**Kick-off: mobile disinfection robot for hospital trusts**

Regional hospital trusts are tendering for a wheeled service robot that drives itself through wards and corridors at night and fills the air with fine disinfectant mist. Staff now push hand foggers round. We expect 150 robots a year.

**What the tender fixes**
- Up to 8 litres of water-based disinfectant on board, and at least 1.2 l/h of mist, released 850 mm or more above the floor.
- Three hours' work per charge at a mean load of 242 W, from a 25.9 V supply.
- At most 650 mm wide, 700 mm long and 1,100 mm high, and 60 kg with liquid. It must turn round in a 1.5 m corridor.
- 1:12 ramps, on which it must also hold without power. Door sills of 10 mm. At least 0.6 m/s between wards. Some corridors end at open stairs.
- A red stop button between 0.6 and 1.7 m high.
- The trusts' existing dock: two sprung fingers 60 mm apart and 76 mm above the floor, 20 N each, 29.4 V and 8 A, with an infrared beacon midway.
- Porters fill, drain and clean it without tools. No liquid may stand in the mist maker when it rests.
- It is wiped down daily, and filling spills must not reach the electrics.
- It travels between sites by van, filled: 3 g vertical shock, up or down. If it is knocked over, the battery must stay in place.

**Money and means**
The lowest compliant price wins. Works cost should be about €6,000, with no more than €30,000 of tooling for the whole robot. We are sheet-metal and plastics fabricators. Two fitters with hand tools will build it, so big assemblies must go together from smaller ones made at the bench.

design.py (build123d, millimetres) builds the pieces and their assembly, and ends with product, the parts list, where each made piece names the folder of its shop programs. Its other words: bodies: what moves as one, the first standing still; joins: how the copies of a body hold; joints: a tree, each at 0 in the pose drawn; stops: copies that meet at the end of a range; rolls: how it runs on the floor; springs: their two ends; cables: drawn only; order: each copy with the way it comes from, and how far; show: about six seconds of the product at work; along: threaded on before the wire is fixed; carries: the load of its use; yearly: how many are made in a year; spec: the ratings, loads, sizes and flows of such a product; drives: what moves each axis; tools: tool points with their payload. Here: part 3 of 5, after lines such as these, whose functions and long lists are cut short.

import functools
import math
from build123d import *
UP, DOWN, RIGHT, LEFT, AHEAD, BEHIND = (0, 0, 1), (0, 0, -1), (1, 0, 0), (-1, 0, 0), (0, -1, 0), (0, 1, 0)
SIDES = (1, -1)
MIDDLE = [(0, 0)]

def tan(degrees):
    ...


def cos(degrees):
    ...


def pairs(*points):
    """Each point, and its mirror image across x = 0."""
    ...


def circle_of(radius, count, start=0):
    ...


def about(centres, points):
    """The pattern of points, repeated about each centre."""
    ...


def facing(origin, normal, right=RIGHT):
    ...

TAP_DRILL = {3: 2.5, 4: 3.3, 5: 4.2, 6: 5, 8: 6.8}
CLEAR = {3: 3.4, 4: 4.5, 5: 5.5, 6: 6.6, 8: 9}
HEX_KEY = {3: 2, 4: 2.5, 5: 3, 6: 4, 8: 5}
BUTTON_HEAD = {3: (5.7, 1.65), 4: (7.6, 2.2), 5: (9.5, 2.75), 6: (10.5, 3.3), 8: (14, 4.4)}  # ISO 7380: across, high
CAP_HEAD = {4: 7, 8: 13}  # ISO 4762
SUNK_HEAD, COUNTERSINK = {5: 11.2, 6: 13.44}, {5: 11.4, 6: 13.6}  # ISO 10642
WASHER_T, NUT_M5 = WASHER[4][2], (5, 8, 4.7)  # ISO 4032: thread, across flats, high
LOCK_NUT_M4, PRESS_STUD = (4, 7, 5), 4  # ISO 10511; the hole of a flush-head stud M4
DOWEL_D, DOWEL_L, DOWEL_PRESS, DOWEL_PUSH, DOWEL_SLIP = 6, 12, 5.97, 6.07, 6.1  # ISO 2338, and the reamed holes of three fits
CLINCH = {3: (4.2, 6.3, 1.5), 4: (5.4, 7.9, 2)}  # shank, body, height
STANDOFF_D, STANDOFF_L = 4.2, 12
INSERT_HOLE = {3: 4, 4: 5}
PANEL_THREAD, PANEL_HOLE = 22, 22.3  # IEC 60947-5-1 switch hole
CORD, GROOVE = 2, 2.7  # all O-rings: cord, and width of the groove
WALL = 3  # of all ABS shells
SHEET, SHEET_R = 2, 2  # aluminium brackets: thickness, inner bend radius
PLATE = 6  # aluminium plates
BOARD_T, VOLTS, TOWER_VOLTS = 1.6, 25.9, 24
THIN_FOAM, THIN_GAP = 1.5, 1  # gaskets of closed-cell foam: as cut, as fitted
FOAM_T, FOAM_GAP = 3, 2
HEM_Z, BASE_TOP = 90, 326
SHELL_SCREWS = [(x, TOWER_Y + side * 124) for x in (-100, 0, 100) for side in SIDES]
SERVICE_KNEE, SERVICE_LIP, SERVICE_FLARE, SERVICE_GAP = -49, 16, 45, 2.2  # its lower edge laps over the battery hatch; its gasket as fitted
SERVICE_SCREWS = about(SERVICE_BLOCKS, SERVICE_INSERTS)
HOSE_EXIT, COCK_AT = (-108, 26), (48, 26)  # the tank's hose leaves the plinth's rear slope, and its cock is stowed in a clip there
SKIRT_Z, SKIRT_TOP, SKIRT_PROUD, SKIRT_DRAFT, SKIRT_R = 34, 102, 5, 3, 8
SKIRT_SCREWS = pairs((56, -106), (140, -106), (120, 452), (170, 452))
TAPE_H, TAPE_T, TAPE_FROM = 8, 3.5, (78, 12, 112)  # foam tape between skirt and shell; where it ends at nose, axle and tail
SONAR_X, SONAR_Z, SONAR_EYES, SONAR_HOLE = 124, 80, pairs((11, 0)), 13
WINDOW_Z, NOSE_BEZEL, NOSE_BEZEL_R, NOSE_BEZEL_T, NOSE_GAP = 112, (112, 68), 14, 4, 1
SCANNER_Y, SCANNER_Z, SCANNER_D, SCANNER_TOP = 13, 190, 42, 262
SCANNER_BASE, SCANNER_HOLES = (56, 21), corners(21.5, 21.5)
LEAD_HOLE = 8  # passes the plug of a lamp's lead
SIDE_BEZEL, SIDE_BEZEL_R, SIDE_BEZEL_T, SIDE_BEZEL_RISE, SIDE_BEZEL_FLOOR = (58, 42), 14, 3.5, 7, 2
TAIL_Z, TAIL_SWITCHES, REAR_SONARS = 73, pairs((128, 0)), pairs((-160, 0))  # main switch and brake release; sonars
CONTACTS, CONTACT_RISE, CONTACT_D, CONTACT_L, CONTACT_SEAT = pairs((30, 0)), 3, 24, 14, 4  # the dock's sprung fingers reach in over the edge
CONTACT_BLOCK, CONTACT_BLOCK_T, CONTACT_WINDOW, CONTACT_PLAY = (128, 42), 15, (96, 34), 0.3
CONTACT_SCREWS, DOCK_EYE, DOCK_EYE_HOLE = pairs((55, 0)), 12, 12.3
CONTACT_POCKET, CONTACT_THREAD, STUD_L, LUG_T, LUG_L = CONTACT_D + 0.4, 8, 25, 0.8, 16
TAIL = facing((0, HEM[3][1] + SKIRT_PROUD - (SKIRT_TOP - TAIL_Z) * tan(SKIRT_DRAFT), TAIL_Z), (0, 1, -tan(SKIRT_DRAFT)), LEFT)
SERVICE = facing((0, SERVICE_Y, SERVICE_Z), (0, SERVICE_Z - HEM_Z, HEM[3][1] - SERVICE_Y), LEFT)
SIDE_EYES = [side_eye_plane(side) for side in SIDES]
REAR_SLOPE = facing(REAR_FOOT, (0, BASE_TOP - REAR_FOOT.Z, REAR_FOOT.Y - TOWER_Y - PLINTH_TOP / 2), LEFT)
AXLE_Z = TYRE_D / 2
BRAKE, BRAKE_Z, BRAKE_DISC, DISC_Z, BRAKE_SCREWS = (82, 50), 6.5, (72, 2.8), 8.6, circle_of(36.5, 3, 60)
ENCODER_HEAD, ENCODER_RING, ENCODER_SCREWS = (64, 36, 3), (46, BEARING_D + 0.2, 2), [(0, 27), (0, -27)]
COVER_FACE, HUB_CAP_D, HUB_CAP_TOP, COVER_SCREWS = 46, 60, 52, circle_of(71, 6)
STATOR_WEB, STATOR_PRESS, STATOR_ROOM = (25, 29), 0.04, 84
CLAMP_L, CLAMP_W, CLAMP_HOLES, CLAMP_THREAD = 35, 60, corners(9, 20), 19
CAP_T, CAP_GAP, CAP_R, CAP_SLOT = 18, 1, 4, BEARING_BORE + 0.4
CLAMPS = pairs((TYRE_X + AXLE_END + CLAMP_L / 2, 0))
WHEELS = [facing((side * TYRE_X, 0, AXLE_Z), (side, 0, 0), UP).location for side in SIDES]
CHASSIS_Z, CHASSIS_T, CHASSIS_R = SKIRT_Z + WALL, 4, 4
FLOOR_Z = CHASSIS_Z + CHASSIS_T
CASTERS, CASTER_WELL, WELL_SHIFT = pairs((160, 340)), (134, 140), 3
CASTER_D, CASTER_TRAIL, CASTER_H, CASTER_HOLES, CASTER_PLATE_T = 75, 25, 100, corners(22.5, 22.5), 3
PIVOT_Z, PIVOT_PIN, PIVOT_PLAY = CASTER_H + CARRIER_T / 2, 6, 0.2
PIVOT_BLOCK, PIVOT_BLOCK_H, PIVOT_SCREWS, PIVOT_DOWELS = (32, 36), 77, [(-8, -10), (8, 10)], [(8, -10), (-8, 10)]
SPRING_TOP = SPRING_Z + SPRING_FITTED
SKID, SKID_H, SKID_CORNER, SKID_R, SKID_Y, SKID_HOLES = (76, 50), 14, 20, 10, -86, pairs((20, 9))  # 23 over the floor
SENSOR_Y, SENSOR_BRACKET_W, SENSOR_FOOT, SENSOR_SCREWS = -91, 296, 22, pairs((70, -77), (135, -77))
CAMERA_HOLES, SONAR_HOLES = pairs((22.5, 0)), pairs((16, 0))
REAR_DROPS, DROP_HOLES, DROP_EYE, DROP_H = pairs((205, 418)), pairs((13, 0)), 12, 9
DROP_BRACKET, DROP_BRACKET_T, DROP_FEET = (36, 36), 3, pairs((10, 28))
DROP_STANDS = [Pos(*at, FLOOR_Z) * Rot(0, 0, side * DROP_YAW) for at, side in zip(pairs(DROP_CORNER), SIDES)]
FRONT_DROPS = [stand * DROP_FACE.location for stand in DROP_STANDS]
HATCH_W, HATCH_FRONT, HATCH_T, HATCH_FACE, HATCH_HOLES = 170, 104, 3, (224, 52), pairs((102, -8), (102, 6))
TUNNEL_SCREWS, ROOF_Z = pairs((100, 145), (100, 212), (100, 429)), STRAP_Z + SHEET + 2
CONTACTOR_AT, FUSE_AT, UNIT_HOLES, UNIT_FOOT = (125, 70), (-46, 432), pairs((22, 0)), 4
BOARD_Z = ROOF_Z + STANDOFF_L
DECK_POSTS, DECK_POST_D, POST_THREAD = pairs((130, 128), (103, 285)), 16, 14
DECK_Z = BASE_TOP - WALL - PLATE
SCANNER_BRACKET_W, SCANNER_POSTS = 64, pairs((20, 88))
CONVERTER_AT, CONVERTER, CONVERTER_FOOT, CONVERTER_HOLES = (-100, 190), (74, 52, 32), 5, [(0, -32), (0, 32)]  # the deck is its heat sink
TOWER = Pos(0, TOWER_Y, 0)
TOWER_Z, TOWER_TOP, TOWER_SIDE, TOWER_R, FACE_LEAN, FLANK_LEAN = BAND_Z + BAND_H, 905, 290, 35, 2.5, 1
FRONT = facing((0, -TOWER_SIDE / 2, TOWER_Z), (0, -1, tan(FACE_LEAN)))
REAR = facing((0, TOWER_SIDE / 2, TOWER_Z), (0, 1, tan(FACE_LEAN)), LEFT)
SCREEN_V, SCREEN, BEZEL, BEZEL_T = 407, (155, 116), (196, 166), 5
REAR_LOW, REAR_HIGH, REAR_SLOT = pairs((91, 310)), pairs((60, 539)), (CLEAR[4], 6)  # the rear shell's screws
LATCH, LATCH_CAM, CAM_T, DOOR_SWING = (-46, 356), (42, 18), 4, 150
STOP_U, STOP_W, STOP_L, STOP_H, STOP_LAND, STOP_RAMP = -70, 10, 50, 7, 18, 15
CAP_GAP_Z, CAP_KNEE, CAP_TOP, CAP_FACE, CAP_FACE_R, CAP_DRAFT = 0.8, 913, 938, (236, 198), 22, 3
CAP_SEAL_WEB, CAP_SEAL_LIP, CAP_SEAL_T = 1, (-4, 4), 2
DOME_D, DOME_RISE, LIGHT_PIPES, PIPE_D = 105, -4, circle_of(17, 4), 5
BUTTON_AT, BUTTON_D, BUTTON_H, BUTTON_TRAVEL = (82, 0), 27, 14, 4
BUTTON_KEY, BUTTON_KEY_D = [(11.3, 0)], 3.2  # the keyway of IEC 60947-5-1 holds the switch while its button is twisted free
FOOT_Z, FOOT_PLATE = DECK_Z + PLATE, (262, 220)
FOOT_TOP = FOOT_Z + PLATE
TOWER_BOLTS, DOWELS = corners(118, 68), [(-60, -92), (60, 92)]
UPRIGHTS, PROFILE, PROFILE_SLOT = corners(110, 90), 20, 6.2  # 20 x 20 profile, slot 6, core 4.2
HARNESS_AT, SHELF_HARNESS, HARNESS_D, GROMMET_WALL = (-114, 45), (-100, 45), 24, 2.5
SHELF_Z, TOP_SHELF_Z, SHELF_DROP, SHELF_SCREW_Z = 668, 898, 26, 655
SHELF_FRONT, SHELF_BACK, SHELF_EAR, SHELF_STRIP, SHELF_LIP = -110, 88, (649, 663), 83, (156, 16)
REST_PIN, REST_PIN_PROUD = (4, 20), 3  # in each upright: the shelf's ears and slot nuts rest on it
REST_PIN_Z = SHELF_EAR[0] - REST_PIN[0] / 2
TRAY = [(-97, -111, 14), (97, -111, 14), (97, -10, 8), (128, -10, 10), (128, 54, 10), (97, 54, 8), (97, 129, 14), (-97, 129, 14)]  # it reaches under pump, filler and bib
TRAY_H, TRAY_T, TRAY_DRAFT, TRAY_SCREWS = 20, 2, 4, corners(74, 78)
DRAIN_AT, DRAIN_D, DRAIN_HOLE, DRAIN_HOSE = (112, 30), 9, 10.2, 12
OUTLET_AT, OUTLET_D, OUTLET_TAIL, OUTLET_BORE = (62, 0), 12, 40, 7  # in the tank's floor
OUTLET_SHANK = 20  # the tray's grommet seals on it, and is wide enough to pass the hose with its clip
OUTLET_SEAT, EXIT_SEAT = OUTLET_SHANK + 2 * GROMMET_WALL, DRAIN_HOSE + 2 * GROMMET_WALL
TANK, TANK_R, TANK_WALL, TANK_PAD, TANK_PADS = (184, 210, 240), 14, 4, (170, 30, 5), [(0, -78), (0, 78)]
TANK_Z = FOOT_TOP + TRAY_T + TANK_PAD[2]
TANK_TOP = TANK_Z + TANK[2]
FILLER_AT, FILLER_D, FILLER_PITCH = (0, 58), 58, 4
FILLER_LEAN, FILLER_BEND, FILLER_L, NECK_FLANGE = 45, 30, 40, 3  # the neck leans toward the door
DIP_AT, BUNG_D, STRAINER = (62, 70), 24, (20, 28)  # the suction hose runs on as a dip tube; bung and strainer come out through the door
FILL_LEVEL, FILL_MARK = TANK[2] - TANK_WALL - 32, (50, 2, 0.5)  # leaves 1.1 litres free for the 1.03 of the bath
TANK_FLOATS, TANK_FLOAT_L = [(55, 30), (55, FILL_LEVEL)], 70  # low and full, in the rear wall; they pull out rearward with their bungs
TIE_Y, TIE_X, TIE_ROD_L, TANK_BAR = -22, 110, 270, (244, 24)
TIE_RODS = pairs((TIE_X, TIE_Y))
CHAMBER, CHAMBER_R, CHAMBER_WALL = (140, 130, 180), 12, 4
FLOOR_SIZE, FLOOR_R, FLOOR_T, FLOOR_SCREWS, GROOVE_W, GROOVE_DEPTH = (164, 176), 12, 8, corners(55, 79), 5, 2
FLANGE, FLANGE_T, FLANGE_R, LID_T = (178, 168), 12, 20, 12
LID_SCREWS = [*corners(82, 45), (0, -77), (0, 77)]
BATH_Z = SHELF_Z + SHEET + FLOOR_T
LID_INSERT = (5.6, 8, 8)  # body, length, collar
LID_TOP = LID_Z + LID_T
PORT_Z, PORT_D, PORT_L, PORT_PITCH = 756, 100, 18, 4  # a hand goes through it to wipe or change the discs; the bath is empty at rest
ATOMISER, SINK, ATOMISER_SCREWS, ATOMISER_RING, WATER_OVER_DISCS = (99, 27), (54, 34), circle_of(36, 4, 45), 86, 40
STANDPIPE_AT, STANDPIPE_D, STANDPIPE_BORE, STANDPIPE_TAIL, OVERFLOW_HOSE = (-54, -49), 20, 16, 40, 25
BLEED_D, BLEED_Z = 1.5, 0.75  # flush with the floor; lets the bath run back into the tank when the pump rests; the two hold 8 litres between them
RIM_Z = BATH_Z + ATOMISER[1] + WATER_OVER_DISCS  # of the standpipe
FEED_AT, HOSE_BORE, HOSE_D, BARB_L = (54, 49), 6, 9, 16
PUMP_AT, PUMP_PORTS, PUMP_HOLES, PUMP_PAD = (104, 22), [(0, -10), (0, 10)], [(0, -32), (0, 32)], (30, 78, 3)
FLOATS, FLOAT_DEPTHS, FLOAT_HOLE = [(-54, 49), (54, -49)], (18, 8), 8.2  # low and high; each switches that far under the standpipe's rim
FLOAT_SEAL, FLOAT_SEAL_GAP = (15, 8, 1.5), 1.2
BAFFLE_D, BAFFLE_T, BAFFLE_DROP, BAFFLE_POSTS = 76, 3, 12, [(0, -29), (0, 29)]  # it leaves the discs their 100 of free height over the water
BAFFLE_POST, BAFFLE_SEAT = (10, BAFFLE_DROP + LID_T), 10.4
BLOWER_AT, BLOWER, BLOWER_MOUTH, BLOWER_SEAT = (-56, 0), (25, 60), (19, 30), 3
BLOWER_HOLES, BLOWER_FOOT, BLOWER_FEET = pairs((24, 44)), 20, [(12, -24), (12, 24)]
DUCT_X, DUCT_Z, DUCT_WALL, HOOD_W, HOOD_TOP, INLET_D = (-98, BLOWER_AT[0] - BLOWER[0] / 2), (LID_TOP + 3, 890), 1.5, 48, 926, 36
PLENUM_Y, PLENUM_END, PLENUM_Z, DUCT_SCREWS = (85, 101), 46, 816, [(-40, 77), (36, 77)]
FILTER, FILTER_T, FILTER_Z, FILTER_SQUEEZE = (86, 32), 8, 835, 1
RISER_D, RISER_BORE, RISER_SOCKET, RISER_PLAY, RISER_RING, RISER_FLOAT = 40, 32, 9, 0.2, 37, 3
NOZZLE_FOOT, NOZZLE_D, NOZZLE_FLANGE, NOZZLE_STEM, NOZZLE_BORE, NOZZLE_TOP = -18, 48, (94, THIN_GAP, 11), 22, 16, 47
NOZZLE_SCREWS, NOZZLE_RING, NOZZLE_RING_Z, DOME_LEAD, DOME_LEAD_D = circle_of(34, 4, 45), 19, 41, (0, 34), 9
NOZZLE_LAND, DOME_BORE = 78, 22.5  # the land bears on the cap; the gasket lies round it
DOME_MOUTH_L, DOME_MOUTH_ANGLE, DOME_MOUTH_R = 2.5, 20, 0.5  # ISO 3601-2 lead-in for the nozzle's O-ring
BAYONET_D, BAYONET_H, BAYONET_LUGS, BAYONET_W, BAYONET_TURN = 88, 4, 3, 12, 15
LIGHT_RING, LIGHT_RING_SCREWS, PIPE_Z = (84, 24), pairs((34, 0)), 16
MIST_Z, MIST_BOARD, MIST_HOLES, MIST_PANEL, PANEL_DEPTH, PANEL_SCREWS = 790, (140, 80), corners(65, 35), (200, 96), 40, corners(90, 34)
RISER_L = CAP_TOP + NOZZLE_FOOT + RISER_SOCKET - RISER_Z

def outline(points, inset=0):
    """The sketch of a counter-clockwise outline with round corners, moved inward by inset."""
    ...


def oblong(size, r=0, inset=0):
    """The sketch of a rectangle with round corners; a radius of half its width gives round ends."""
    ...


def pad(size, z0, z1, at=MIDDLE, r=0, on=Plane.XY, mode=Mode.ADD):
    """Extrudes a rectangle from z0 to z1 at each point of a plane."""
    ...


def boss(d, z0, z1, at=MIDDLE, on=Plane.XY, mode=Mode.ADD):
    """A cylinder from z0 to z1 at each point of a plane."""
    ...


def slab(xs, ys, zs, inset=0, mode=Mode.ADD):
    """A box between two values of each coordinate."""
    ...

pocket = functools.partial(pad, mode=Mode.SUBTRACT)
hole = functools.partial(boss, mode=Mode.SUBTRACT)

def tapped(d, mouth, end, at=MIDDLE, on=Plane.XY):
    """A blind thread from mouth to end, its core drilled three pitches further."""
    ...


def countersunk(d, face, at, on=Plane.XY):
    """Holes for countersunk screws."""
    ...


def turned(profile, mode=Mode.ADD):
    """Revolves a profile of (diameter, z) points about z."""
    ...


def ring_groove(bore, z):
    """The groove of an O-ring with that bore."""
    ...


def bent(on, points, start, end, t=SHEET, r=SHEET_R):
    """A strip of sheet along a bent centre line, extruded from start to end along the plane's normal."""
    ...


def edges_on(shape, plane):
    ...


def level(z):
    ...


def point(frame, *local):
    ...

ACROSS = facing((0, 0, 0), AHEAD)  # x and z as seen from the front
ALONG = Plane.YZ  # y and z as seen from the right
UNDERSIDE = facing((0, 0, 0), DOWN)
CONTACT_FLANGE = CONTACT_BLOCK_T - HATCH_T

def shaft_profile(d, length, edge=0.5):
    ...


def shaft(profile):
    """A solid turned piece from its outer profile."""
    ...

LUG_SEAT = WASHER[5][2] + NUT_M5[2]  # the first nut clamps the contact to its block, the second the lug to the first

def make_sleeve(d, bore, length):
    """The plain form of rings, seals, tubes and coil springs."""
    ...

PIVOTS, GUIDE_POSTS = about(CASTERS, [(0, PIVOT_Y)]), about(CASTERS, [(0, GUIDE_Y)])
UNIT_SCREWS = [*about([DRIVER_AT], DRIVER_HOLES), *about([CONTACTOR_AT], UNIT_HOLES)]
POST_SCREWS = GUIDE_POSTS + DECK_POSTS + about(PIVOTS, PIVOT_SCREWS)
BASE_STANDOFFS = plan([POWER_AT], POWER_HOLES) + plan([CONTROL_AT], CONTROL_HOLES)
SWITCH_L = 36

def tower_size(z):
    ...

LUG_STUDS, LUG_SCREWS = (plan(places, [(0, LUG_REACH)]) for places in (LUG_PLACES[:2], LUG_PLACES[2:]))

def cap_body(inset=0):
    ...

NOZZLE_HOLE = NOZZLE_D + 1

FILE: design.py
def make_cap():
    through = (CAP_KNEE, CAP_TOP)
    with BuildPart() as part:
        add(cap_body())
        add(cap_body(WALL), mode=Mode.SUBTRACT)
        hole(NOZZLE_HOLE, *through)
        hole(CLEAR[4], *through, NOZZLE_SCREWS)
        hole(DOME_LEAD_D, *through, [DOME_LEAD])
        hole(PANEL_HOLE, *through, [BUTTON_AT])
        hole(BUTTON_KEY_D, *through, about([BUTTON_AT], BUTTON_KEY))
    return part.part


def make_cap_seal():
    """A T-section: its web is squeezed in the joint under the cap, and its lip presses on both walls behind it."""
    size, lip = tower_size(TOWER_TOP), WALL - 0.35
    with BuildPart() as part:
        extrude(oblong(size, TOWER_R, 0.3), CAP_SEAL_WEB, UP)
        for inset, mode in ((lip, Mode.ADD), (lip + CAP_SEAL_T, Mode.SUBTRACT)):
            extrude(level(CAP_SEAL_LIP[0]) * oblong(size, TOWER_R, inset), CAP_SEAL_LIP[1] - CAP_SEAL_LIP[0], UP, mode=mode)
    return part.part


def make_nozzle_gasket():
    return make_sleeve(BAYONET_D - 0.4, NOZZLE_LAND + 0.4, THIN_FOAM)


# The nozzle lies under the dome
FLANGE_D, FLANGE_LOW, FLANGE_HIGH = NOZZLE_FLANGE
SOCKET_D, SOCKET_END = RISER_D + RISER_PLAY, NOZZLE_FOOT + RISER_SOCKET + RISER_FLOAT
NOZZLE_LOWER = [(NOZZLE_D - 2, NOZZLE_FOOT), (NOZZLE_D, NOZZLE_FOOT + 1), (NOZZLE_D, 0), (NOZZLE_LAND, 0), (NOZZLE_LAND, FLANGE_LOW),
                (BAYONET_D, FLANGE_LOW), (BAYONET_D, BAYONET_H), (FLANGE_D, BAYONET_H)]
NOZZLE_UPPER = [(FLANGE_D, FLANGE_HIGH - 1), (FLANGE_D - 2, FLANGE_HIGH), (NOZZLE_STEM, FLANGE_HIGH), (NOZZLE_STEM, NOZZLE_TOP - 1), (NOZZLE_STEM - 2, NOZZLE_TOP)]
NOZZLE_THROAT = [(NOZZLE_BORE, 7), (RISER_BORE, SOCKET_END), (SOCKET_D, SOCKET_END), (SOCKET_D, NOZZLE_FOOT + 1), (SOCKET_D + 2, NOZZLE_FOOT)]
NOZZLE_NOTCHES = [BAYONET_TURN + 360 * k / BAYONET_LUGS for k in range(BAYONET_LUGS)]
NOTCH, NOTCH_R, NOTCH_FLOOR, NOZZLE_SINK, RING_PILOT = (14, BAYONET_W + 6), 3, BAYONET_H - 0.5, (9.5, 5.5), (2.3, 8.6)
NOTCH_AT, LUG_X, STOP_RIB = (BAYONET_D / 2 - NOTCH_R + NOTCH[0] / 2, 0), BAYONET_D / 2 + 0.4, (3.6, 2.5)


def make_nozzle():
    with BuildPart() as part:
        turned([*NOZZLE_LOWER, *NOZZLE_UPPER, (NOZZLE_BORE, NOZZLE_TOP), *NOZZLE_THROAT])
        ring_groove(NOZZLE_RING, NOZZLE_RING_Z)
        for angle in NOZZLE_NOTCHES:
            pocket(NOTCH, NOTCH_FLOOR, FLANGE_HIGH, [NOTCH_AT], NOTCH_R, Plane.XY.rotated((0, 0, angle)))
        hole(CLEAR[4], 0, FLANGE_HIGH, NOZZLE_SCREWS)
        hole(NOZZLE_SINK[0], FLANGE_HIGH - NOZZLE_SINK[1], FLANGE_HIGH, NOZZLE_SCREWS)
        hole(RING_PILOT[0], FLANGE_HIGH - RING_PILOT[1], FLANGE_HIGH, LIGHT_RING_SCREWS)
        hole(DOME_LEAD_D, 0, FLANGE_HIGH, [DOME_LEAD])
    return part.part


def make_dome():
    """Three lugs turn under the nozzle's flange until a rib on one meets the side of its notch; the crown seals on the nozzle's greased O-ring."""
    radius, crown = DOME_D / 2, NOZZLE_RING_Z - 5
    bore = DOME_BORE / 2
    mouth = bore + DOME_MOUTH_L * tan(DOME_MOUTH_ANGLE)
    lead_in = [(mouth, crown), (bore, crown + DOME_MOUTH_L)]
    with BuildPart() as room:
        with Locations((0, 0, DOME_RISE)):
            Sphere(radius - WALL)
        boss(FLANGE_D + 0.6, 0, crown + WALL, mode=Mode.INTERSECT)
        boss(44, crown, DOME_D, mode=Mode.SUBTRACT)
    with BuildPart() as part:
        with BuildSketch(Plane.XZ):
            with Locations((0, DOME_RISE)):
                Circle(radius)
            Rectangle(radius, DOME_D, align=Align.MIN, mode=Mode.INTERSECT)
        revolve(axis=Axis.Z)
        add(room, mode=Mode.SUBTRACT)
        with PolarLocations(LUG_X, BAYONET_LUGS):
            Box(5, BAYONET_W, BAYONET_H - 0.3, align=(Align.MIN, Align.CENTER, Align.MIN))
        pad(STOP_RIB, 0, FLANGE_HIGH - 2, [(LUG_X + STOP_RIB[0] / 2, (BAYONET_W - STOP_RIB[1]) / 2)])
        with BuildSketch(Plane.XZ) as outlet:
            Polygon((0, crown - 1), (mouth + 1, crown - 1), (mouth + 1, crown), *lead_in, (bore, radius), (0, radius), align=None)
            fillet([outlet.vertices().sort_by_distance((*corner, 0))[0] for corner in lead_in], DOME_MOUTH_R)
        revolve(axis=Axis.Z, mode=Mode.SUBTRACT)
        hole(PIPE_D + 0.4, crown, DOME_D, LIGHT_PIPES)
    return part.part


PIPE_L = NOZZLE_TOP - 1 - PIPE_Z


def make_light_pipe():
    with BuildPart() as part:
        boss(PIPE_D, 0, PIPE_L)
    return part.part


def make_dome_light_ring():
    with BuildPart() as part:
        boss(LIGHT_RING[0], 0, BOARD_T)
        hole(LIGHT_RING[1], 0, BOARD_T)
        hole(3.2, 0, BOARD_T, LIGHT_RING_SCREWS)
    return part.part


def make_stop_switch():
    with BuildPart() as part:
        shaft([(PANEL_THREAD - 2, -SWITCH_L), (PANEL_THREAD - 2, -16), (PANEL_THREAD, -16), (PANEL_THREAD, 0), (29, 0), (29, 2), (27, 3)])
        boss(BUTTON_KEY_D - 0.2, -2, 0, BUTTON_KEY)
        hole(12.1, -14, 3)
    return part.part


def make_stop_button():
    low = 3 + BUTTON_TRAVEL
    with BuildPart() as part:
        boss(BUTTON_D, low, BUTTON_H)
        fillet(edges_on(part, level(BUTTON_H)), 4)
        boss(12, -9, low)
    return part.part


# ---------------------------------------------------------------- tower frame

FOOT_TAPS = {4: TRAY_SCREWS, 5: TIE_RODS}
UPRIGHT_L, REST_PIN_HOLE = TOP_SHELF_Z - FOOT_TOP, REST_PIN[0] - 0.03
SLOT_LIP, SLOT_WIDE, SLOT_FLOOR, SLOT_NUT = 1.8, 11, 6, (-0.6, -4.8)


def make_foot_plate():
    with BuildPart() as part:
        pad(FOOT_PLATE, 0, PLATE, r=10)
        hole(OUTLET_SEAT + 5, 0, PLATE, [OUTLET_AT])
        hole(HARNESS_D, 0, PLATE, [HARNESS_AT])
        hole(DRAIN_HOSE + 4, 0, PLATE, [DRAIN_AT])
        hole(DOWEL_SLIP, 0, PLATE, DOWELS)
        countersunk(6, PLATE, TOWER_BOLTS)
        countersunk(5, 0, UPRIGHTS, UNDERSIDE)
        for d, points in FOOT_TAPS.items():
            hole(d, 0, PLATE, points)
    return part.part


def profile_section():
    face = PROFILE / 2
    half = [(face, PROFILE_SLOT / 2), (face - SLOT_LIP, PROFILE_SLOT / 2), (face - SLOT_LIP, SLOT_WIDE / 2), (face - 3.2, SLOT_WIDE / 2), (face - SLOT_FLOOR, 2.9)]
    with BuildSketch() as sketch:
        RectangleRounded(PROFILE, PROFILE, 1.5)
        with PolarLocations(0, 4):
            Polygon(*half, *[(x, -y) for x, y in reversed(half)], align=None, mode=Mode.SUBTRACT)
        Circle(TAP_DRILL[5] / 2, mode=Mode.SUBTRACT)
    return sketch.face()


def make_upright():
    with BuildPart() as part:
        extrude(profile_section(), UPRIGHT_L, UP)
        hole(5, 0, POST_THREAD)
        hole(5, UPRIGHT_L - POST_THREAD, UPRIGHT_L)
        hole(REST_PIN_HOLE, -PROFILE, PROFILE, [(0, REST_PIN_Z - FOOT_TOP)], ALONG)
    return part.part


def make_slot_nut():
    with BuildPart() as part:
        pad((PROFILE_SLOT - 0.4, 12), *SLOT_NUT)
        pad((SLOT_WIDE - 1, 12), -3.4, -SLOT_LIP)
        hole(4, *SLOT_NUT)
    return part.part


FRAME_X, FRAME_Y = (u + PROFILE / 2 for u in UPRIGHTS[2])
DOME_GROMMET = LEAD_HOLE + 2 * GROMMET_WALL


def shelf_flange(z, start):
    """The centre line of a flange that hangs from a shelf at height z, and lies against the rear shell."""
    y = lambda height: TOWER_SIDE / 2 - (height - TOWER_Z) * tan(FACE_LEAN) - (WALL + SHEET / 2) / cos(FACE_LEAN)
    return [(y(z - SHELF_DROP), z - SHELF_DROP), (y(z + SHEET / 2), z + SHEET / 2), (start, z + SHEET / 2)]


def make_chamber_shelf():
    """Cut back over the filler; two strips reach past the door to the rear shell."""
    z, top, middle, ear = SHELF_Z, SHELF_Z + SHEET, SHELF_Z + SHEET / 2, FRAME_X + SHEET / 2
    x, y, lip = FRAME_X - PROFILE - 0.5, FRAME_Y - PROFILE - 0.5, SHELF_FRONT + SHEET / 2
    with BuildPart() as part:
        slab((-x, x), (SHELF_FRONT, SHELF_BACK), (z, top))
        pocket((SHELF_LIP[0] + 8, 16), z, top, [(0, SHELF_FRONT)])
        bent(ALONG, [(lip, z - SHELF_LIP[1]), (lip, middle), (0, middle)], -SHELF_LIP[0] / 2, SHELF_LIP[0] / 2)
        bent(ACROSS, [(-ear, SHELF_SCREW_Z), (-ear, middle), (ear, middle), (ear, SHELF_SCREW_Z)], -y, y)
        for side in SIDES:
            pad((2 * FRAME_Y, SHELF_EAR[1] - SHELF_EAR[0]), side * FRAME_X, side * (FRAME_X + SHEET), [(0, sum(SHELF_EAR) / 2)], 3, ALONG)
            bent(ALONG, shelf_flange(z, 0), *sorted((side * SHELF_STRIP, side * x)))
        hole(CLINCH[4][0], -WALL - 2 * SHEET, 0, REAR_LOW, REAR)
        hole(CLEAR[4], -ear - SHEET, ear + SHEET, pairs((UPRIGHTS[2][1], SHELF_SCREW_Z)), ALONG)
        hole(PRESS_STUD, z, top, LUG_STUDS)
        hole(ATOMISER_RING + 2, z, top)
        hole(OVERFLOW_HOSE + 9, z, top, [STANDPIPE_AT])
        hole(20, z, top, [FEED_AT])
        hole(HARNESS_D, z, top, [SHELF_HARNESS])
        hole(HOSE_D + 7, z, top, about([PUMP_AT], PUMP_PORTS))
        hole(CLINCH[3][0], z, top, about([PUMP_AT], PUMP_HOLES))
        hole(CLEAR[4], z, top, FLOOR_SCREWS)
    return part.part


def make_top_shelf():
    z, top, half = TOP_SHELF_Z, TOP_SHELF_Z + SHEET, REAR_HIGH[0][0] + 15
    with BuildPart() as part:
        pad((2 * FRAME_X, 2 * FRAME_Y), z, top, r=5)
        bent(ALONG, shelf_flange(z, FRAME_Y - 10), -half, half)
        hole(CLINCH[4][0], -WALL - 2 * SHEET, 0, REAR_HIGH, REAR)
        hole(CLINCH[4][0], z, top, LUG_SCREWS)
        hole(CLEAR[5], z, top, UPRIGHTS)
        hole(RISER_D + 6, z, top)
        hole(CLEAR[4], z, top, NOZZLE_SCREWS)
        hole(DOME_GROMMET, z, top, [DOME_LEAD])
        pocket((64, 72), z, top, [(DUCT_X[1], 0)], 5)  # for blower and duct
        hole(34, z, top, [BUTTON_AT])
    return part.part


def make_mist_panel():
    """A hat between two uprights; the board in it turns its plugs outward."""
    web, low, high = FRAME_Y - PROFILE - 0.5 - SHEET / 2, SHEET / 2, PANEL_DEPTH + SHEET / 2
    half = [(web, low), (web, high), (MIST_PANEL[0] / 2, high)]
    with BuildPart() as part:
        bent(ACROSS, [*[(-x, z) for x, z in reversed(half)], *half], -MIST_PANEL[1] / 2, MIST_PANEL[1] / 2)
        hole(CLEAR[4], PANEL_DEPTH, PANEL_DEPTH + SHEET, PANEL_SCREWS)
        hole(STANDOFF_D, 0, SHEET, MIST_HOLES)
    return part.part


def make_grommet(d, grip):
    bore = d - 2 * GROMMET_WALL
    with BuildPart() as part:
        turned([(bore, -2), (d + 3, -2), (d + 3, 0), (d, 0), (d, grip), (d + 3, grip), (d + 3, grip + 2), (bore, grip + 2)])
    return part.part


# ---------------------------------------------------------------- tank and mist system


def tray_body(inset=0):
    with BuildPart() as body:
        loft([level(z) * outline(TRAY, inset - z * tan(TRAY_DRAFT)) for z in (inset, TRAY_H)], ruled=True)
        fillet(edges_on(body, level(inset)), 5 - inset)
    return body.part


def make_drip_tray():
    with BuildPart() as part:
        add(tray_body())
        add(tray_body(TRAY_T), mode=Mode.SUBTRACT)
        hole(CLEAR[4], 0, TRAY_T, TRAY_SCREWS)
        hole(DRAIN_HOLE, 0, TRAY_T, [DRAIN_AT])
        hole(OUTLET_SEAT, 0, TRAY_T, [OUTLET_AT])
    return part.part


DRAIN_TAIL = 34


def make_drain_spout():
    with BuildPart() as part:
        turned([(HOSE_BORE, -DRAIN_TAIL), (DRAIN_D, -DRAIN_TAIL), (DRAIN_D + 0.6, 3 - DRAIN_TAIL), (DRAIN_D + 0.6, -6), (DRAIN_HOLE - 0.2, -5),
                (DRAIN_HOLE - 0.2, 0), (16, 0), (16, 1), (HOSE_BORE, 1)])
    return part.part


def make_tank_pad():
    """Its holes sit over the heads of the tray's screws, and seal round them."""
    with BuildPart() as part:
        pad(TANK_PAD, 0, TANK_PAD[2], r=4)
        hole(BUTTON_HEAD[4][0] + 0.2, 0, TANK_PAD[2], [(x, 0) for x, _ in TRAY_SCREWS[:2]])
    return part.part


def tank_body(inset=0):
    with BuildPart() as body:
        pad([s - 2 * inset for s in TANK], inset, TANK[2] - inset)
        fillet(body.edges(), TANK_R - inset)
    return body.part


NECK_SPIGOT = FILLER_D - 4
TANK_PORTS = [(NECK_SPIGOT, FILLER_AT), (BUNG_D, DIP_AT), (OVERFLOW_HOSE - 0.6, STANDPIPE_AT)]
TANK_BACK = facing((0, TANK[1] / 2, 0), BEHIND, LEFT)


def make_tank():
    """The level shows through its wall, and is filled to the line behind the door."""
    with BuildPart() as part:
        add(tank_body())
        add(tank_body(TANK_WALL), mode=Mode.SUBTRACT)
        for d, at in TANK_PORTS:
            hole(d, TANK[2] - TANK_WALL, TANK[2], [at])
        hole(OUTLET_D, 0, TANK_WALL, [OUTLET_AT])
        hole(BUNG_D, -TANK_WALL, 0, TANK_FLOATS, TANK_BACK)
        pocket(FILL_MARK, -FILL_MARK[2], 0, [(0, FILL_LEVEL)], FILL_MARK[1] / 2, TANK_BACK)
    return part.part


def neck_foot(d):
    """Spigot and flange, by which a neck is welded to a wall of 4."""
    turned([(d - 8, -TANK_WALL), (d - 4.1, -TANK_WALL), (d - 4.1, 0), (d + 6, 0), (d + 6, NECK_FLANGE), (d - 8, NECK_FLANGE)])


FILLER_AXIS = Axis((0, FILLER_BEND, NECK_FLANGE), LEFT)
FILLER_KNEE = Pos(FILLER_AXIS.position) * Rot(-FILLER_LEAN, 0, 0) * Pos(0, -FILLER_BEND)
FILLER_MOUTH = FILLER_KNEE * Pos(0, 0, FILLER_L)


def make_filler_neck():
    with BuildPart() as part:
        neck_foot(FILLER_D)
        with BuildSketch(level(NECK_FLANGE)):
            Circle(FILLER_D / 2)
            Circle(FILLER_D / 2 - 4, mode=Mode.SUBTRACT)
        revolve(axis=FILLER_AXIS, revolution_arc=FILLER_LEAN)
        boss(FILLER_D, 0, FILLER_L, on=Plane(FILLER_KNEE))
        hole(FILLER_D - 8, 0, FILLER_L, on=Plane(FILLER_KNEE))
    return part.part


def make_port_neck():
    with BuildPart() as part:
        neck_foot(PORT_D)
        boss(PORT_D, NECK_FLANGE, PORT_L)
        hole(PORT_D - 8, 0, PORT_L)
    return part.part


def barb(end):
    """The profile of a barb for the 9 mm hose, from its tip at z = end."""
    return [(DRAIN_D - 0.4, end), (DRAIN_D + 0.6, end + 3), (DRAIN_D + 0.6, end + BARB_L + 1)]


def make_tank_spout():
    shank, flange = OUTLET_SHANK + 0.3, OUTLET_SHANK + 8
    with BuildPart() as part:
        turned([(OUTLET_BORE, -OUTLET_TAIL), *barb(-OUTLET_TAIL), (shank, -14), (shank, -2), (flange, -2), (flange, 0),
                (OUTLET_D - 0.1, 0), (OUTLET_D - 0.1, TANK_WALL), (OUTLET_BORE, TANK_WALL)])
    return part.part


# The cock's own x runs with the flow, and its z along the plug
COCK_D, COCK_INLET, COCK_L, COCK_SPOUT, COCK_PLUG, COCK_HOUSING = 16, -32, 14, 26, 14, (22, 10)
COCK_TAIL, COCK_LIFT, CLIP_AT, CLIP_W, CLIP_FOOT = COCK_INLET - BARB_L - 1, 15, -22, 12, 4
CLIP_SEAL, CLIP_SEAL_GAP = (CLIP_W, 4, 1.5), 1.3  # keeps the screw's hole tight


def make_drain_cock():
    with BuildPart() as body:
        shaft([*barb(COCK_TAIL), (COCK_D, COCK_INLET), (COCK_D, COCK_L), (OUTLET_BORE + 4, COCK_L + 2), (OUTLET_BORE + 4, COCK_SPOUT)])
    with BuildPart() as part:
        add(ALONG * body.part)
        boss(COCK_HOUSING[0], -COCK_HOUSING[1], COCK_HOUSING[1])
        hole(OUTLET_BORE, COCK_TAIL, COCK_SPOUT, on=ALONG)
        hole(COCK_PLUG + 0.1, 2 - COCK_HOUSING[1], COCK_HOUSING[1])
    return part.part


def make_drain_plug():
    """A quarter turn brings its port in line."""
    top = COCK_HOUSING[1]
    with BuildPart() as part:
        shaft([(COCK_PLUG, 2.1 - top), (COCK_PLUG, top + 0.1), (18, top + 0.1), (18, top + 2)])
        pad((5, 28), top + 2, top + 9, r=2)
        hole(OUTLET_BORE - 0.2, -COCK_PLUG, COCK_PLUG, on=ACROSS)
    return part.part


def make_cock_clip():
    """The cock snaps in between two arms, whose tips flare."""
    middle, mouth = [(0, COCK_LIFT)], COCK_D / 2 - 0.6
    with BuildPart() as part:
        boss(COCK_D + 4, -CLIP_W / 2, CLIP_W / 2, middle, ALONG)
        pad((CLIP_W, CLIP_W), 0, COCK_LIFT - COCK_D / 4)
        hole(COCK_D, -CLIP_W, CLIP_W, middle, ALONG)
        with BuildSketch(ALONG * Pos(0, COCK_LIFT)):
            Polygon((-mouth, 0), (mouth, 0), (mouth, 4), (mouth + 3, 11), (-mouth - 3, 11), (-mouth, 4), align=None)
        extrude(amount=CLIP_W, both=True, mode=Mode.SUBTRACT)
        hole(CLEAR[4], 0, CLIP_FOOT)
        hole(BUTTON_HEAD[4][0] + 0.8, CLIP_FOOT, COCK_LIFT)
    return part.part


def make_bung(through):
    """Squeezed between a port of the tank and the stem or hose that runs through it."""
    with BuildPart() as part:
        turned([(through - 0.4, -10), (BUNG_D - 1, -10), (BUNG_D + 0.6, -7), (BUNG_D + 0.6, 0), (BUNG_D + 6, 0), (BUNG_D + 6, 3), (through - 0.4, 3)])
    return part.part


CAP_SKIRT = 14


def make_screw_cap(d, vent=0):
    with BuildPart() as part:
        boss(d + 8, -CAP_SKIRT, 3)
        with PolarLocations(d / 2 + 5.5, 16), Locations((0, 0, (3 - CAP_SKIRT) / 2)):
            Cylinder(3, CAP_SKIRT + 3, mode=Mode.SUBTRACT)
        hole(d, -CAP_SKIRT, 0)
        if vent:
            hole(vent, 0, 3)
    return part.part


def make_foot_strainer():
    """Its weight keeps the dip tube at the tank's floor."""
    d, top = STRAINER
    with BuildPart() as part:
        turned([(d - 6, 0), (d - 2, 0), (d, 1), (d, top - 3), (HOSE_D + 2, top), (HOSE_BORE + 0.4, top), (HOSE_BORE + 0.4, top + BARB_L - 3),
                (HOSE_BORE - 0.5, top + BARB_L), (4, top + BARB_L), (4, top - 4), (d - 6, top - 8)])
    return part.part


def float_profile(drop):
    return [(8, -drop - 14), (13, -drop - 14), (13, -drop - 11), (19, -drop - 10), (19, 10 - drop), (8, 11 - drop)]


def make_tank_float():
    """Lies level; its hinged float passes the port."""
    with BuildPart() as part:
        shaft([(15, -TANK_FLOAT_L), (18, 2 - TANK_FLOAT_L), (18, -28), (12, -25), (12, -13), (8, -11), (8, 9)])
    return part.part


def make_chamber_float(drop):
    with BuildPart() as part:
        shaft([*float_profile(drop), (8, -5), (FLOAT_SEAL[0], -5), (FLOAT_SEAL[0], -FLOAT_SEAL_GAP), (8, -FLOAT_SEAL_GAP), (8, LID_T + 7)])
    return part.part


def make_tank_bar():
    with BuildPart() as part:
        pad(TANK_BAR, 0, PLATE, r=6)
        hole(CLEAR[5], 0, PLATE, pairs((TIE_X, 0)))
    return part.part


WALL_SEAT = [oblong(CHAMBER, CHAMBER_R, -(CHAMBER_WALL + side * GROOVE_W) / 2) for side in SIDES]


def wall_seat(z0, z1):
    """The groove in floor and flange that locates the chamber's wall for welding."""
    with BuildSketch(level(z0)) as sketch:
        add(WALL_SEAT[0])
        add(WALL_SEAT[1], mode=Mode.SUBTRACT)
    extrude(sketch.sketch, z1 - z0, UP, mode=Mode.SUBTRACT)


FACE_GROOVE = (3, 1.5)  # wide, deep
FLANGE_BORE, FLANGE_BORE_R = [s - 6 for s in CHAMBER[:2]], CHAMBER_R - 3
SINK_HOLE, STANDPIPE_SEAT, FEED_SEAT = SINK[0] + 2, STANDPIPE_D + 0.4, 10.2
LID_MOUTH, MOUTH_R = [s + 0.4 for s in BLOWER_MOUTH], 3.5


def make_chamber_floor():
    mean = ATOMISER_RING + CORD
    with BuildPart() as part:
        pad(FLOOR_SIZE, 0, FLOOR_T, r=FLOOR_R)
        wall_seat(FLOOR_T - GROOVE_DEPTH, FLOOR_T)
        turned([(mean + a * FACE_GROOVE[0], FLOOR_T - b * FACE_GROOVE[1]) for a, b in ((-1, 0), (-1, 1), (1, 1), (1, 0))], Mode.SUBTRACT)
        hole(SINK_HOLE, 0, FLOOR_T)
        hole(CLEAR[4], 0, FLOOR_T, ATOMISER_SCREWS)
        hole(STANDPIPE_SEAT, 0, FLOOR_T, [STANDPIPE_AT])
        hole(FEED_SEAT, 0, FLOOR_T, [FEED_AT])
        hole(4, 0, FLOOR_T, FLOOR_SCREWS)
    return part.part


CHAMBER_WALL_H = CHAMBER[2] - FLANGE_T + 2 * GROOVE_DEPTH
CHAMBER_BACK, PORT_AT, PORT_HOLE = facing((0, CHAMBER[1] / 2, 0), BEHIND, LEFT), (0, PORT_Z - BATH_Z + GROOVE_DEPTH), PORT_D - 4


def make_chamber_wall():
    with BuildPart() as part:
        extrude(oblong(CHAMBER, CHAMBER_R, -CHAMBER_WALL), CHAMBER_WALL_H, UP)
        pocket(CHAMBER, 0, CHAMBER_WALL_H, r=CHAMBER_R)
        hole(PORT_HOLE, 0, CHAMBER_WALL, [PORT_AT], CHAMBER_BACK)
    return part.part


def make_chamber_flange():
    with BuildPart() as part:
        pad(FLANGE, 0, FLANGE_T, r=FLANGE_R)
        pocket(FLANGE_BORE, 0, FLANGE_T, r=FLANGE_BORE_R)
        wall_seat(0, GROOVE_DEPTH)
        hole(LID_INSERT[0], 0, FLANGE_T, LID_SCREWS)
    return part.part


def make_lid_insert():
    body, length, collar = LID_INSERT
    with BuildPart() as part:
        turned([(4, -length), (body, -length), (body, 0), (collar, 0), (collar, FOAM_GAP), (4, FOAM_GAP)])
    return part.part


def make_chamber_gasket():
    with BuildPart() as part:
        pad(FLANGE, 0, FOAM_T, r=FLANGE_R)
        pocket(CHAMBER, 0, FOAM_T, r=CHAMBER_R)
        hole(LID_INSERT[2] + 0.4, 0, FOAM_T, LID_SCREWS)
    return part.part


BRACKET_X = BLOWER_AT[0] + BLOWER[0] / 2
BRACKET_SCREWS = about([(BRACKET_X, 0)], BLOWER_FEET)
LID_THREAD = 7


def make_chamber_lid():
    with BuildPart() as part:
        pad(FLANGE, 0, LID_T, r=FLANGE_R)
        turned([(0, 0), (RISER_BORE, 0), (RISER_BORE, LID_T - RISER_SOCKET), (SOCKET_D, LID_T - RISER_SOCKET), (SOCKET_D, LID_T - 1), (SOCKET_D + 2, LID_T), (0, LID_T)], Mode.SUBTRACT)
        pocket(LID_MOUTH, 0, LID_T, [BLOWER_AT], MOUTH_R)
        hole(CLEAR[4], 0, LID_T, LID_SCREWS)
        hole(FLOAT_HOLE, 0, LID_T, FLOATS)
        hole(BAFFLE_SEAT, 0, LID_T, BAFFLE_POSTS)
        tapped(3, LID_T, LID_T - LID_THREAD, BRACKET_SCREWS + DUCT_SCREWS)
    return part.part


def make_baffle():
    with BuildPart() as part:
        boss(BAFFLE_D, 0, BAFFLE_T)
        hole(BAFFLE_SEAT, 0, BAFFLE_T, BAFFLE_POSTS)
    return part.part


def make_baffle_post():
    with BuildPart() as part:
        boss(BAFFLE_POST[0], 0, BAFFLE_POST[1])
    return part.part


STANDPIPE_L = STANDPIPE_TAIL + RIM_Z - BATH_Z


def make_standpipe():
    with BuildPart() as part:
        boss(STANDPIPE_D, 0, STANDPIPE_L)
        hole(STANDPIPE_BORE, 0, STANDPIPE_L)
        hole(BLEED_D, 0, STANDPIPE_D, [(0, STANDPIPE_TAIL + BLEED_Z)], ALONG)
    return part.part


RISER_RINGS = (4.5, RISER_L - 4.5)


def make_riser():
    with BuildPart() as part:
        turned([(RISER_BORE, 0), *shaft_profile(RISER_D, RISER_L, 1), (RISER_BORE, RISER_L)])
        for z in RISER_RINGS:
            ring_groove(RISER_RING, z)
    return part.part


def make_atomiser():
    """Six 20 mm discs on top; the finned driver case reaches down through the chamber's floor."""
    with BuildPart() as part:
        boss(ATOMISER[0], 0, ATOMISER[1])
        fillet(edges_on(part, level(ATOMISER[1])), 4)
        hole(20, ATOMISER[1] - 3, ATOMISER[1], circle_of(30, 6))
        boss(SINK[0], -SINK[1], 0)
        pocket((4, SINK[0]), -SINK[1], -12, pairs((7, 0), (14, 0), (21, 0)))
        hole(4, 0, 8, ATOMISER_SCREWS)
    return part.part


def make_feed_barb():
    with BuildPart() as part:
        turned([(4, -5 - BARB_L), (HOSE_BORE - 0.5, -5 - BARB_L), (HOSE_BORE + 0.4, -2 - BARB_L), (HOSE_BORE + 0.4, -5), (14, -5), (14, 0),
                (FEED_SEAT - 0.2, 0), (FEED_SEAT - 0.2, FLOOR_T), (4, FLOOR_T)])
    return part.part


PUMP_TOP, PUMP_TAIL, PUMP_FOOT = 78, 22, 3


def make_pump():
    with BuildPart() as part:
        pad(PUMP_PAD, 0, PUMP_FOOT, r=6)
        pad((PUMP_PAD[0], 44), 0, 30, r=6)
        boss(27, 30, PUMP_TOP)
        boss(HOSE_BORE + 0.4, -PUMP_TAIL, 0, PUMP_PORTS)
        hole(4, -PUMP_TAIL, 12, PUMP_PORTS)
        pocket((10, 26), 8, 14)
        hole(CLEAR[3], 0, PUMP_FOOT, PUMP_HOLES)
    return part.part


def make_pump_pad():
    with BuildPart() as part:
        pad(PUMP_PAD, 0, PUMP_PAD[2], r=6)
        pocket((16, 36), 0, PUMP_PAD[2], r=8)
        hole(CLEAR[3], 0, PUMP_PAD[2], PUMP_HOLES)
    return part.part


BLOWER_HUB, BLOWER_THREAD = (0, BLOWER[1] / 2), 7.5
BRACKET_HOLES = about([(0, THIN_GAP)], BLOWER_HOLES)

def make_blower():
    """Radial blower, standing on its outlet; it draws in at the side."""
    half = BLOWER[0] / 2
    with BuildPart() as part:
        pad((BLOWER[1], BLOWER[1] - 2), -half, half, [(0, BLOWER[1] / 2 - 1)], 8, ALONG)
        pad(BLOWER_MOUTH, -BLOWER_SEAT, 1, r=MOUTH_R)
        hole(44, 2 - half, half - 3, [BLOWER_HUB], ALONG)
        hole(INLET_D, -half, 0, [BLOWER_HUB], ALONG)
        pocket([s - 3 for s in BLOWER_MOUTH], -BLOWER_SEAT, 20, r=2)
        boss(22, -6, half, [BLOWER_HUB], ALONG)
        hole(3, half - BLOWER_THREAD, half, BLOWER_HOLES, ALONG)
    return part.part


def make_blower_gasket():
    with BuildPart() as part:
        pad((BLOWER[0], 42), 0, THIN_FOAM, r=2)
        pocket(LID_MOUTH, 0, THIN_FOAM, r=MOUTH_R)
    return part.part


def make_blower_bracket():
    mid = SHEET / 2
    with BuildPart() as part:
        bent(ACROSS, [(mid, BRACKET_HOLES[0][1] + 6), (mid, mid), (BLOWER_FOOT, mid)], -BLOWER[1] / 2, BLOWER[1] / 2)
        hole(CLEAR[3], 0, SHEET, BRACKET_HOLES, ALONG)
        hole(CLEAR[3], 0, SHEET, BLOWER_FEET)
    return part.part


FILTER_FACE = facing((0, PLENUM_Y[1], FILTER_Z), BEHIND, LEFT)


def make_filter():
    with BuildPart() as part:
        pad(FILTER, 0, FILTER_T, r=4)
    return part.part


def make_filter_frame():
    """The blower's intake duct. Its mouth faces the door, and the foam in it is plucked out by hand for washing."""
    mouth = [s - FILTER_SQUEEZE for s in FILTER]
    rooms = [(DUCT_X, (-HOOD_W / 2, HOOD_W / 2), (DUCT_Z[0], HOOD_TOP)), (DUCT_X, (0, PLENUM_Y[1]), DUCT_Z), ((DUCT_X[0], PLENUM_END), PLENUM_Y, (PLENUM_Z, DUCT_Z[1]))]
    with BuildPart() as part:
        for inset, mode in ((0, Mode.ADD), (DUCT_WALL, Mode.SUBTRACT)):
            for room in rooms:
                slab(*room, inset, mode)
        hole(INLET_D + 2, DUCT_X[1] - DUCT_WALL, DUCT_X[1], [(0, LID_TOP + THIN_GAP + BLOWER_HUB[1])], ALONG)
        pad([s + 4 for s in mouth], -FILTER_T - DUCT_WALL, 0, r=5, on=FILTER_FACE)
        pocket(mouth, -FILTER_T, 0, r=3.5, on=FILTER_FACE)
        pocket((mouth[0] / 2 - 4, mouth[1] - 4), -FILTER_T - DUCT_WALL, 0, pairs((mouth[0] / 4 - 0.5, 0)), 3, FILTER_FACE)
        for x, y in DUCT_SCREWS:
            slab((x - 6, x + 6), (y - 5, PLENUM_Y[0]), (LID_TOP, DUCT_Z[0]))
        hole(CLEAR[3], LID_TOP, DUCT_Z[0], DUCT_SCREWS)
    return part.part


def make_hose(points, ways):
    """Silicone hose, 6 x 9: straight over the barb at each end; between them an S, or a half circle where it turns back."""
    with BuildPart() as part:
        with BuildLine() as path:
            Line(*points[:2])
            if ways[0] == ways[1]:
                Spline(*points[1:-1], tangents=ways)
            else:
                TangentArc(*points[1:-1], tangent=ways[0])
            Line(*points[-2:])
        with BuildSketch(Plane(origin=points[0], z_dir=ways[0])):
            Circle(HOSE_D / 2)
            Circle(HOSE_BORE / 2, mode=Mode.SUBTRACT)
        sweep(path=path.line)
    return part.part


PUMP_Z = SHELF_Z + SHEET + PUMP_PAD[2]
PUMP_OUT, PUMP_IN = about([PUMP_AT], PUMP_PORTS)
HOSE_TOP, HOSE_LOW = SHELF_Z - 4, SHELF_Z - 20
STRAINER_Z = TANK_Z + TANK_WALL + 2
SUCTION_HOSE = [(*PUMP_IN, HOSE_TOP), (*PUMP_IN, HOSE_LOW), (*DIP_AT, TANK_TOP + 4), (*DIP_AT, STRAINER_Z + STRAINER[1] + 1)]
FEED_HOSE = [(*PUMP_OUT, HOSE_TOP), (*PUMP_OUT, HOSE_LOW), (*FEED_AT, HOSE_LOW), (*FEED_AT, HOSE_TOP)]
OVERFLOW_L, DRAIN_TOP = HOSE_TOP - TANK_TOP + 30, FOOT_TOP - 14
CLIP_PLACE = REAR_SLOPE.location * Pos(*COCK_AT, CLIP_SEAL_GAP)
COCK = CLIP_PLACE * Pos(-CLIP_AT, 0, COCK_LIFT)
OUTLET_END, HOSE_RUN_Z = TOWER * Pos(*OUTLET_AT, TANK_Z - OUTLET_TAIL), 258
TANK_HOSE = [point(OUTLET_END, 0, 0, BARB_L), (*point(OUTLET_END, 0, 0, 0)[:2], HOSE_RUN_Z), (142, 226, HOSE_RUN_Z),
             *[point(REAR_SLOPE.location, *HOSE_EXIT, w) for w in (-50, 56)], *[point(COCK, COCK_TAIL + x, 0, 0) for x in (-12, BARB_L)]]


def make_tank_hose():
    """One length from the spout to the cock, with no joint in the base. Out of its clip it reaches 100 beyond the tail, into a bucket."""
    with BuildPart() as part:
        with BuildLine() as path:
            FilletPolyline(*TANK_HOSE, radius=3 * DRAIN_HOSE)
        with BuildSketch(Plane(origin=TANK_HOSE[0], z_dir=DOWN)):
            Circle(DRAIN_HOSE / 2)
            Circle(DRAIN_D / 2, mode=Mode.SUBTRACT)
        sweep(path=path.line)
    return part.part


def make_hose_clip(d):
    with BuildPart() as part:
        boss(d + 1.4, 0, 6)
        pad((5, 3), 0, 6, [(0, -d / 2 - 2)])
        hole(d - 0.3, 0, 6)
    return part.part


# ---------------------------------------------------------------- standard parts


def hex_socket(d, top):
    with BuildSketch(level(top)) as sketch:
        RegularPolygon(HEX_KEY[d] / 2, 6, major_radius=False)
    extrude(sketch.sketch, 0.4 * d, DOWN, mode=Mode.SUBTRACT)


@functools.cache
def make_screw(standard, d, length):
    with BuildPart() as part:
        if standard == "ISO7380":
            across, top = BUTTON_HEAD[d]
            head = [(d, 0), (across, 0), (across, 0.15 * top), (0.8 * across, 0.65 * top), (0.5 * across, top)]
        elif standard == "ISO4762":
            top = d
            head = [(d, 0), (CAP_HEAD[d], 0), (CAP_HEAD[d], 0.9 * d), (0.9 * CAP_HEAD[d], d)]
        else:
            top = 0
            head = [(d, (d - SUNK_HEAD[d]) / 2), (SUNK_HEAD[d], 0)]
        shaft([(0.8 * d, -length), (d, 0.1 * d - length), *head])
        hex_socket(d, top)
    return part.part


def make_tapping_screw():
    with BuildPart() as part:
        shaft([(0.6, -9.5), (2.9, -7.2), (2.9, 0), (5.5, 0), (5.5, 1.4), (3.6, 2.4)])
    return part.part


def make_pin(d, z0, z1):
    with BuildPart() as part:
        boss(d, z0, z1)
        chamfer(part.edges().filter_by(GeomType.CIRCLE), 0.6)
    return part.part


def make_stud(length):
    with BuildPart() as part:
        boss(PRESS_STUD, 0, length)
    return part.part


def make_insert(d, length):
    with BuildPart() as part:
        boss(INSERT_HOLE[d], -length, 0)
        hole(d, -length, 0)
    return part.part


def make_clinch_nut(d):
    shank, body, height = CLINCH[d]
    with BuildPart() as part:
        turned([(d, -0.9), (shank, -0.9), (shank, 0), (body, 0), (body, height), (d, height)])
    return part.part


def make_o_ring(bore):
    with BuildPart() as part:
        Torus((bore + CORD) / 2, CORD / 2)
    return part.part


# ---------------------------------------------------------------- places

FLIP = Rot(180, 0, 0)


def spots(points, z, on=Location(), down=False):
    """A place at each point of a plane, z above it; down turns the copy over."""
    frame = on.location if isinstance(on, Plane) else on
    return [frame * Pos(x, y, z) * (FLIP if down else Location()) for x, y in points]


def within(frames, places):
    return [frame * place for frame in frames for place in places]


def on_wheels(z, points=MIDDLE, down=False):
    return within(WHEELS, spots(points, z, down=down))


T_FRONT, T_REAR = TOWER * FRONT.location, TOWER * REAR.location
SENSORS = ACROSS.offset(-SENSOR_Y)
SCREEN_AT = T_FRONT * Pos(0, SCREEN_V)
TOP = TOWER * Pos(0, 0, CAP_TOP)
BLOWER_PLACE = TOWER * Pos(BRACKET_X, 0, LID_TOP)
LATCH_AT = T_REAR * Pos(*LATCH)
POST_FACES = [TOWER * facing((x + math.copysign(PROFILE / 2, x), y, SHELF_SCREW_Z), (x, 0, 0), BEHIND).location for x, y in UPRIGHTS]
PANEL = TOWER * facing((PANEL_DEPTH - FRAME_X, 0, MIST_Z), LEFT, AHEAD).location
REST_PINS = [face * Pos(0, math.copysign(SHELF_SCREW_Z - REST_PIN_Z, -x), REST_PIN_PROUD - REST_PIN[1]) for face, (x, _) in zip(POST_FACES, UPRIGHTS)]
BUSHES = [facing((x + side * PIVOT_BLOCK[0] / 2, y, PIVOT_Z), (side, 0, 0), BEHIND).location for x, y in PIVOTS for side in SIDES]
HATCH_OUT = TAIL.offset(HATCH_T)
BLOCK_AT = TAIL.location * Pos(0, CONTACT_RISE, -CONTACT_FLANGE)
LUG_Z = -LUG_SEAT - LUG_T
LUGS = spots(CONTACTS, LUG_Z, BLOCK_AT)
MAIN_SWITCH, RELEASE_SWITCH = spots(TAIL_SWITCHES, 0, TAIL)
EYE_PLACES = [eye.location * Pos(0, 0, SIDE_BEZEL_FLOOR) for eye in SIDE_EYES]
FLOAT_PLACES = spots(TANK_FLOATS, 0, TOWER * Pos(0, 0, TANK_Z) * TANK_BACK.location)
HARNESS_TIES = [*spots([SHELF_HARNESS], SHELF_Z + SHEET + 2, TOWER), *[TOWER * Pos(*HARNESS_AT, z) for z in (FOOT_TOP + 2, 420, 552)]]
SEAL_AT = Pos(0, 0, SKIRT_TOP - TAPE_H / 2)
STOP_AT = T_REAR * facing((STOP_U, LATCH[1], -2 * WALL), LEFT, (0, 1, 0)).location
FILLER_PLACE = TOWER * Pos(*FILLER_AT, TANK_TOP)
PORT_PLACE = TOWER * CHAMBER_BACK.location * Pos(0, PORT_Z, CHAMBER_WALL)
PANEL_NUTS = [*spots([BUTTON_AT], -WALL, TOP, True), *spots([LATCH], -WALL, T_REAR, True), *spots(TAIL_SWITCHES + REAR_SONARS, -WALL, TAIL, True)]

# Screws: standard, thread, length and places. They are bought in stainless A2, and set with threadlocker in metal threads
SCREWS = {
    "Encoder screw": ("ISO7380", 3, 6, on_wheels(STATOR_WEB[1] + ENCODER_HEAD[2], ENCODER_SCREWS)),
    "Brake screw": ("ISO7380", 4, 10, on_wheels(STATOR_WEB[1], BRAKE_SCREWS)),
    "Cover screw": ("ISO7380", 4, 12, on_wheels(COVER_FACE, COVER_SCREWS)),
    "Block screw": ("ISO7380", 8, 16, spots(about(CLAMPS, CLAMP_HOLES), CHASSIS_Z, down=True)),
    "Clamp bolt": ("ISO4762", 8, 35, spots(about(CLAMPS, CLAMP_HOLES), AXLE_Z + CAP_GAP + CAP_T)),
    "Post screw": ("ISO7380", 6, 12, spots(POST_SCREWS, CHASSIS_Z, down=True)),
    "Caster screw": ("ISO7380", 6, 12, spots(about(CASTERS, CASTER_HOLES), CASTER_H - CASTER_PLATE_T, down=True)),
    "Seat screw": ("ISO7380", 5, 16, spots(GUIDE_POSTS, SPRING_TOP + PLATE)),
    "Skid screw": ("ISO7380", 5, 16, spots(about([(0, SKID_Y)], SKID_HOLES), FLOOR_Z + SHEET)),
    "Bracket screw": ("ISO7380", 4, 6, spots(SENSOR_SCREWS, FLOOR_Z + SHEET)),
    "Sensor screw": ("ISO7380", 3, 6, spots(about([(0, WINDOW_Z)], CAMERA_HOLES) + about(pairs((SONAR_X, SONAR_Z)), SONAR_HOLES), -SHEET, SENSORS, True)),
    "Drop sensor screw": ("ISO7380", 3, 12, within(FRONT_DROPS + spots(REAR_DROPS, FLOOR_Z), spots(DROP_HOLES, DROP_H))),
    "Drop bracket screw": ("ISO7380", 4, 8, within(DROP_STANDS, spots(DROP_FEET, DROP_BRACKET_T))),
    "Tunnel screw": ("ISO7380", 4, 6, spots(TUNNEL_SCREWS, FLOOR_Z + SHEET)),
    "Hatch screw": ("ISO7380", 4, 10, spots(HATCH_HOLES, 0, HATCH_OUT)),
    "Contact block screw": ("ISO7380", 4, 12, spots(CONTACT_SCREWS, CONTACT_BLOCK_T, BLOCK_AT)),
    "Unit screw": ("ISO7380", 4, 8, spots(UNIT_SCREWS, FLOOR_Z + UNIT_FOOT)),
    "Base board screw": ("ISO7380", 3, 6, spots(BASE_STANDOFFS, BOARD_Z + BOARD_T)),
    "Scanner screw": ("ISO7380", 3, 10, spots(about([(0, SCANNER_Y)], SCANNER_HOLES), SCANNER_Z - PLATE, down=True)),
    "Hanger screw": ("ISO10642", 6, 16, spots(SCANNER_POSTS, SCANNER_Z - PLATE, down=True)),
    "Converter screw": ("ISO7380", 4, 10, spots(about([CONVERTER_AT], CONVERTER_HOLES), DECK_Z - CONVERTER_FOOT, down=True)),
    "Deck screw": ("ISO10642", 6, 16, spots(DECK_POSTS + SCANNER_POSTS, FOOT_Z)),
    "Skirt screw": ("ISO7380", 4, 8, spots(SKIRT_SCREWS, SKIRT_Z - WASHER_T, down=True)),
    "Service screw": ("ISO7380", 4, 14, spots(SERVICE_SCREWS, SERVICE_GAP + WALL, SERVICE)),
    "Clip screw": ("ISO7380", 4, 14, spots(MIDDLE, CLIP_FOOT, CLIP_PLACE)),
    "Base shell screw": ("ISO7380", 4, 8, spots(SHELL_SCREWS, BASE_TOP)),
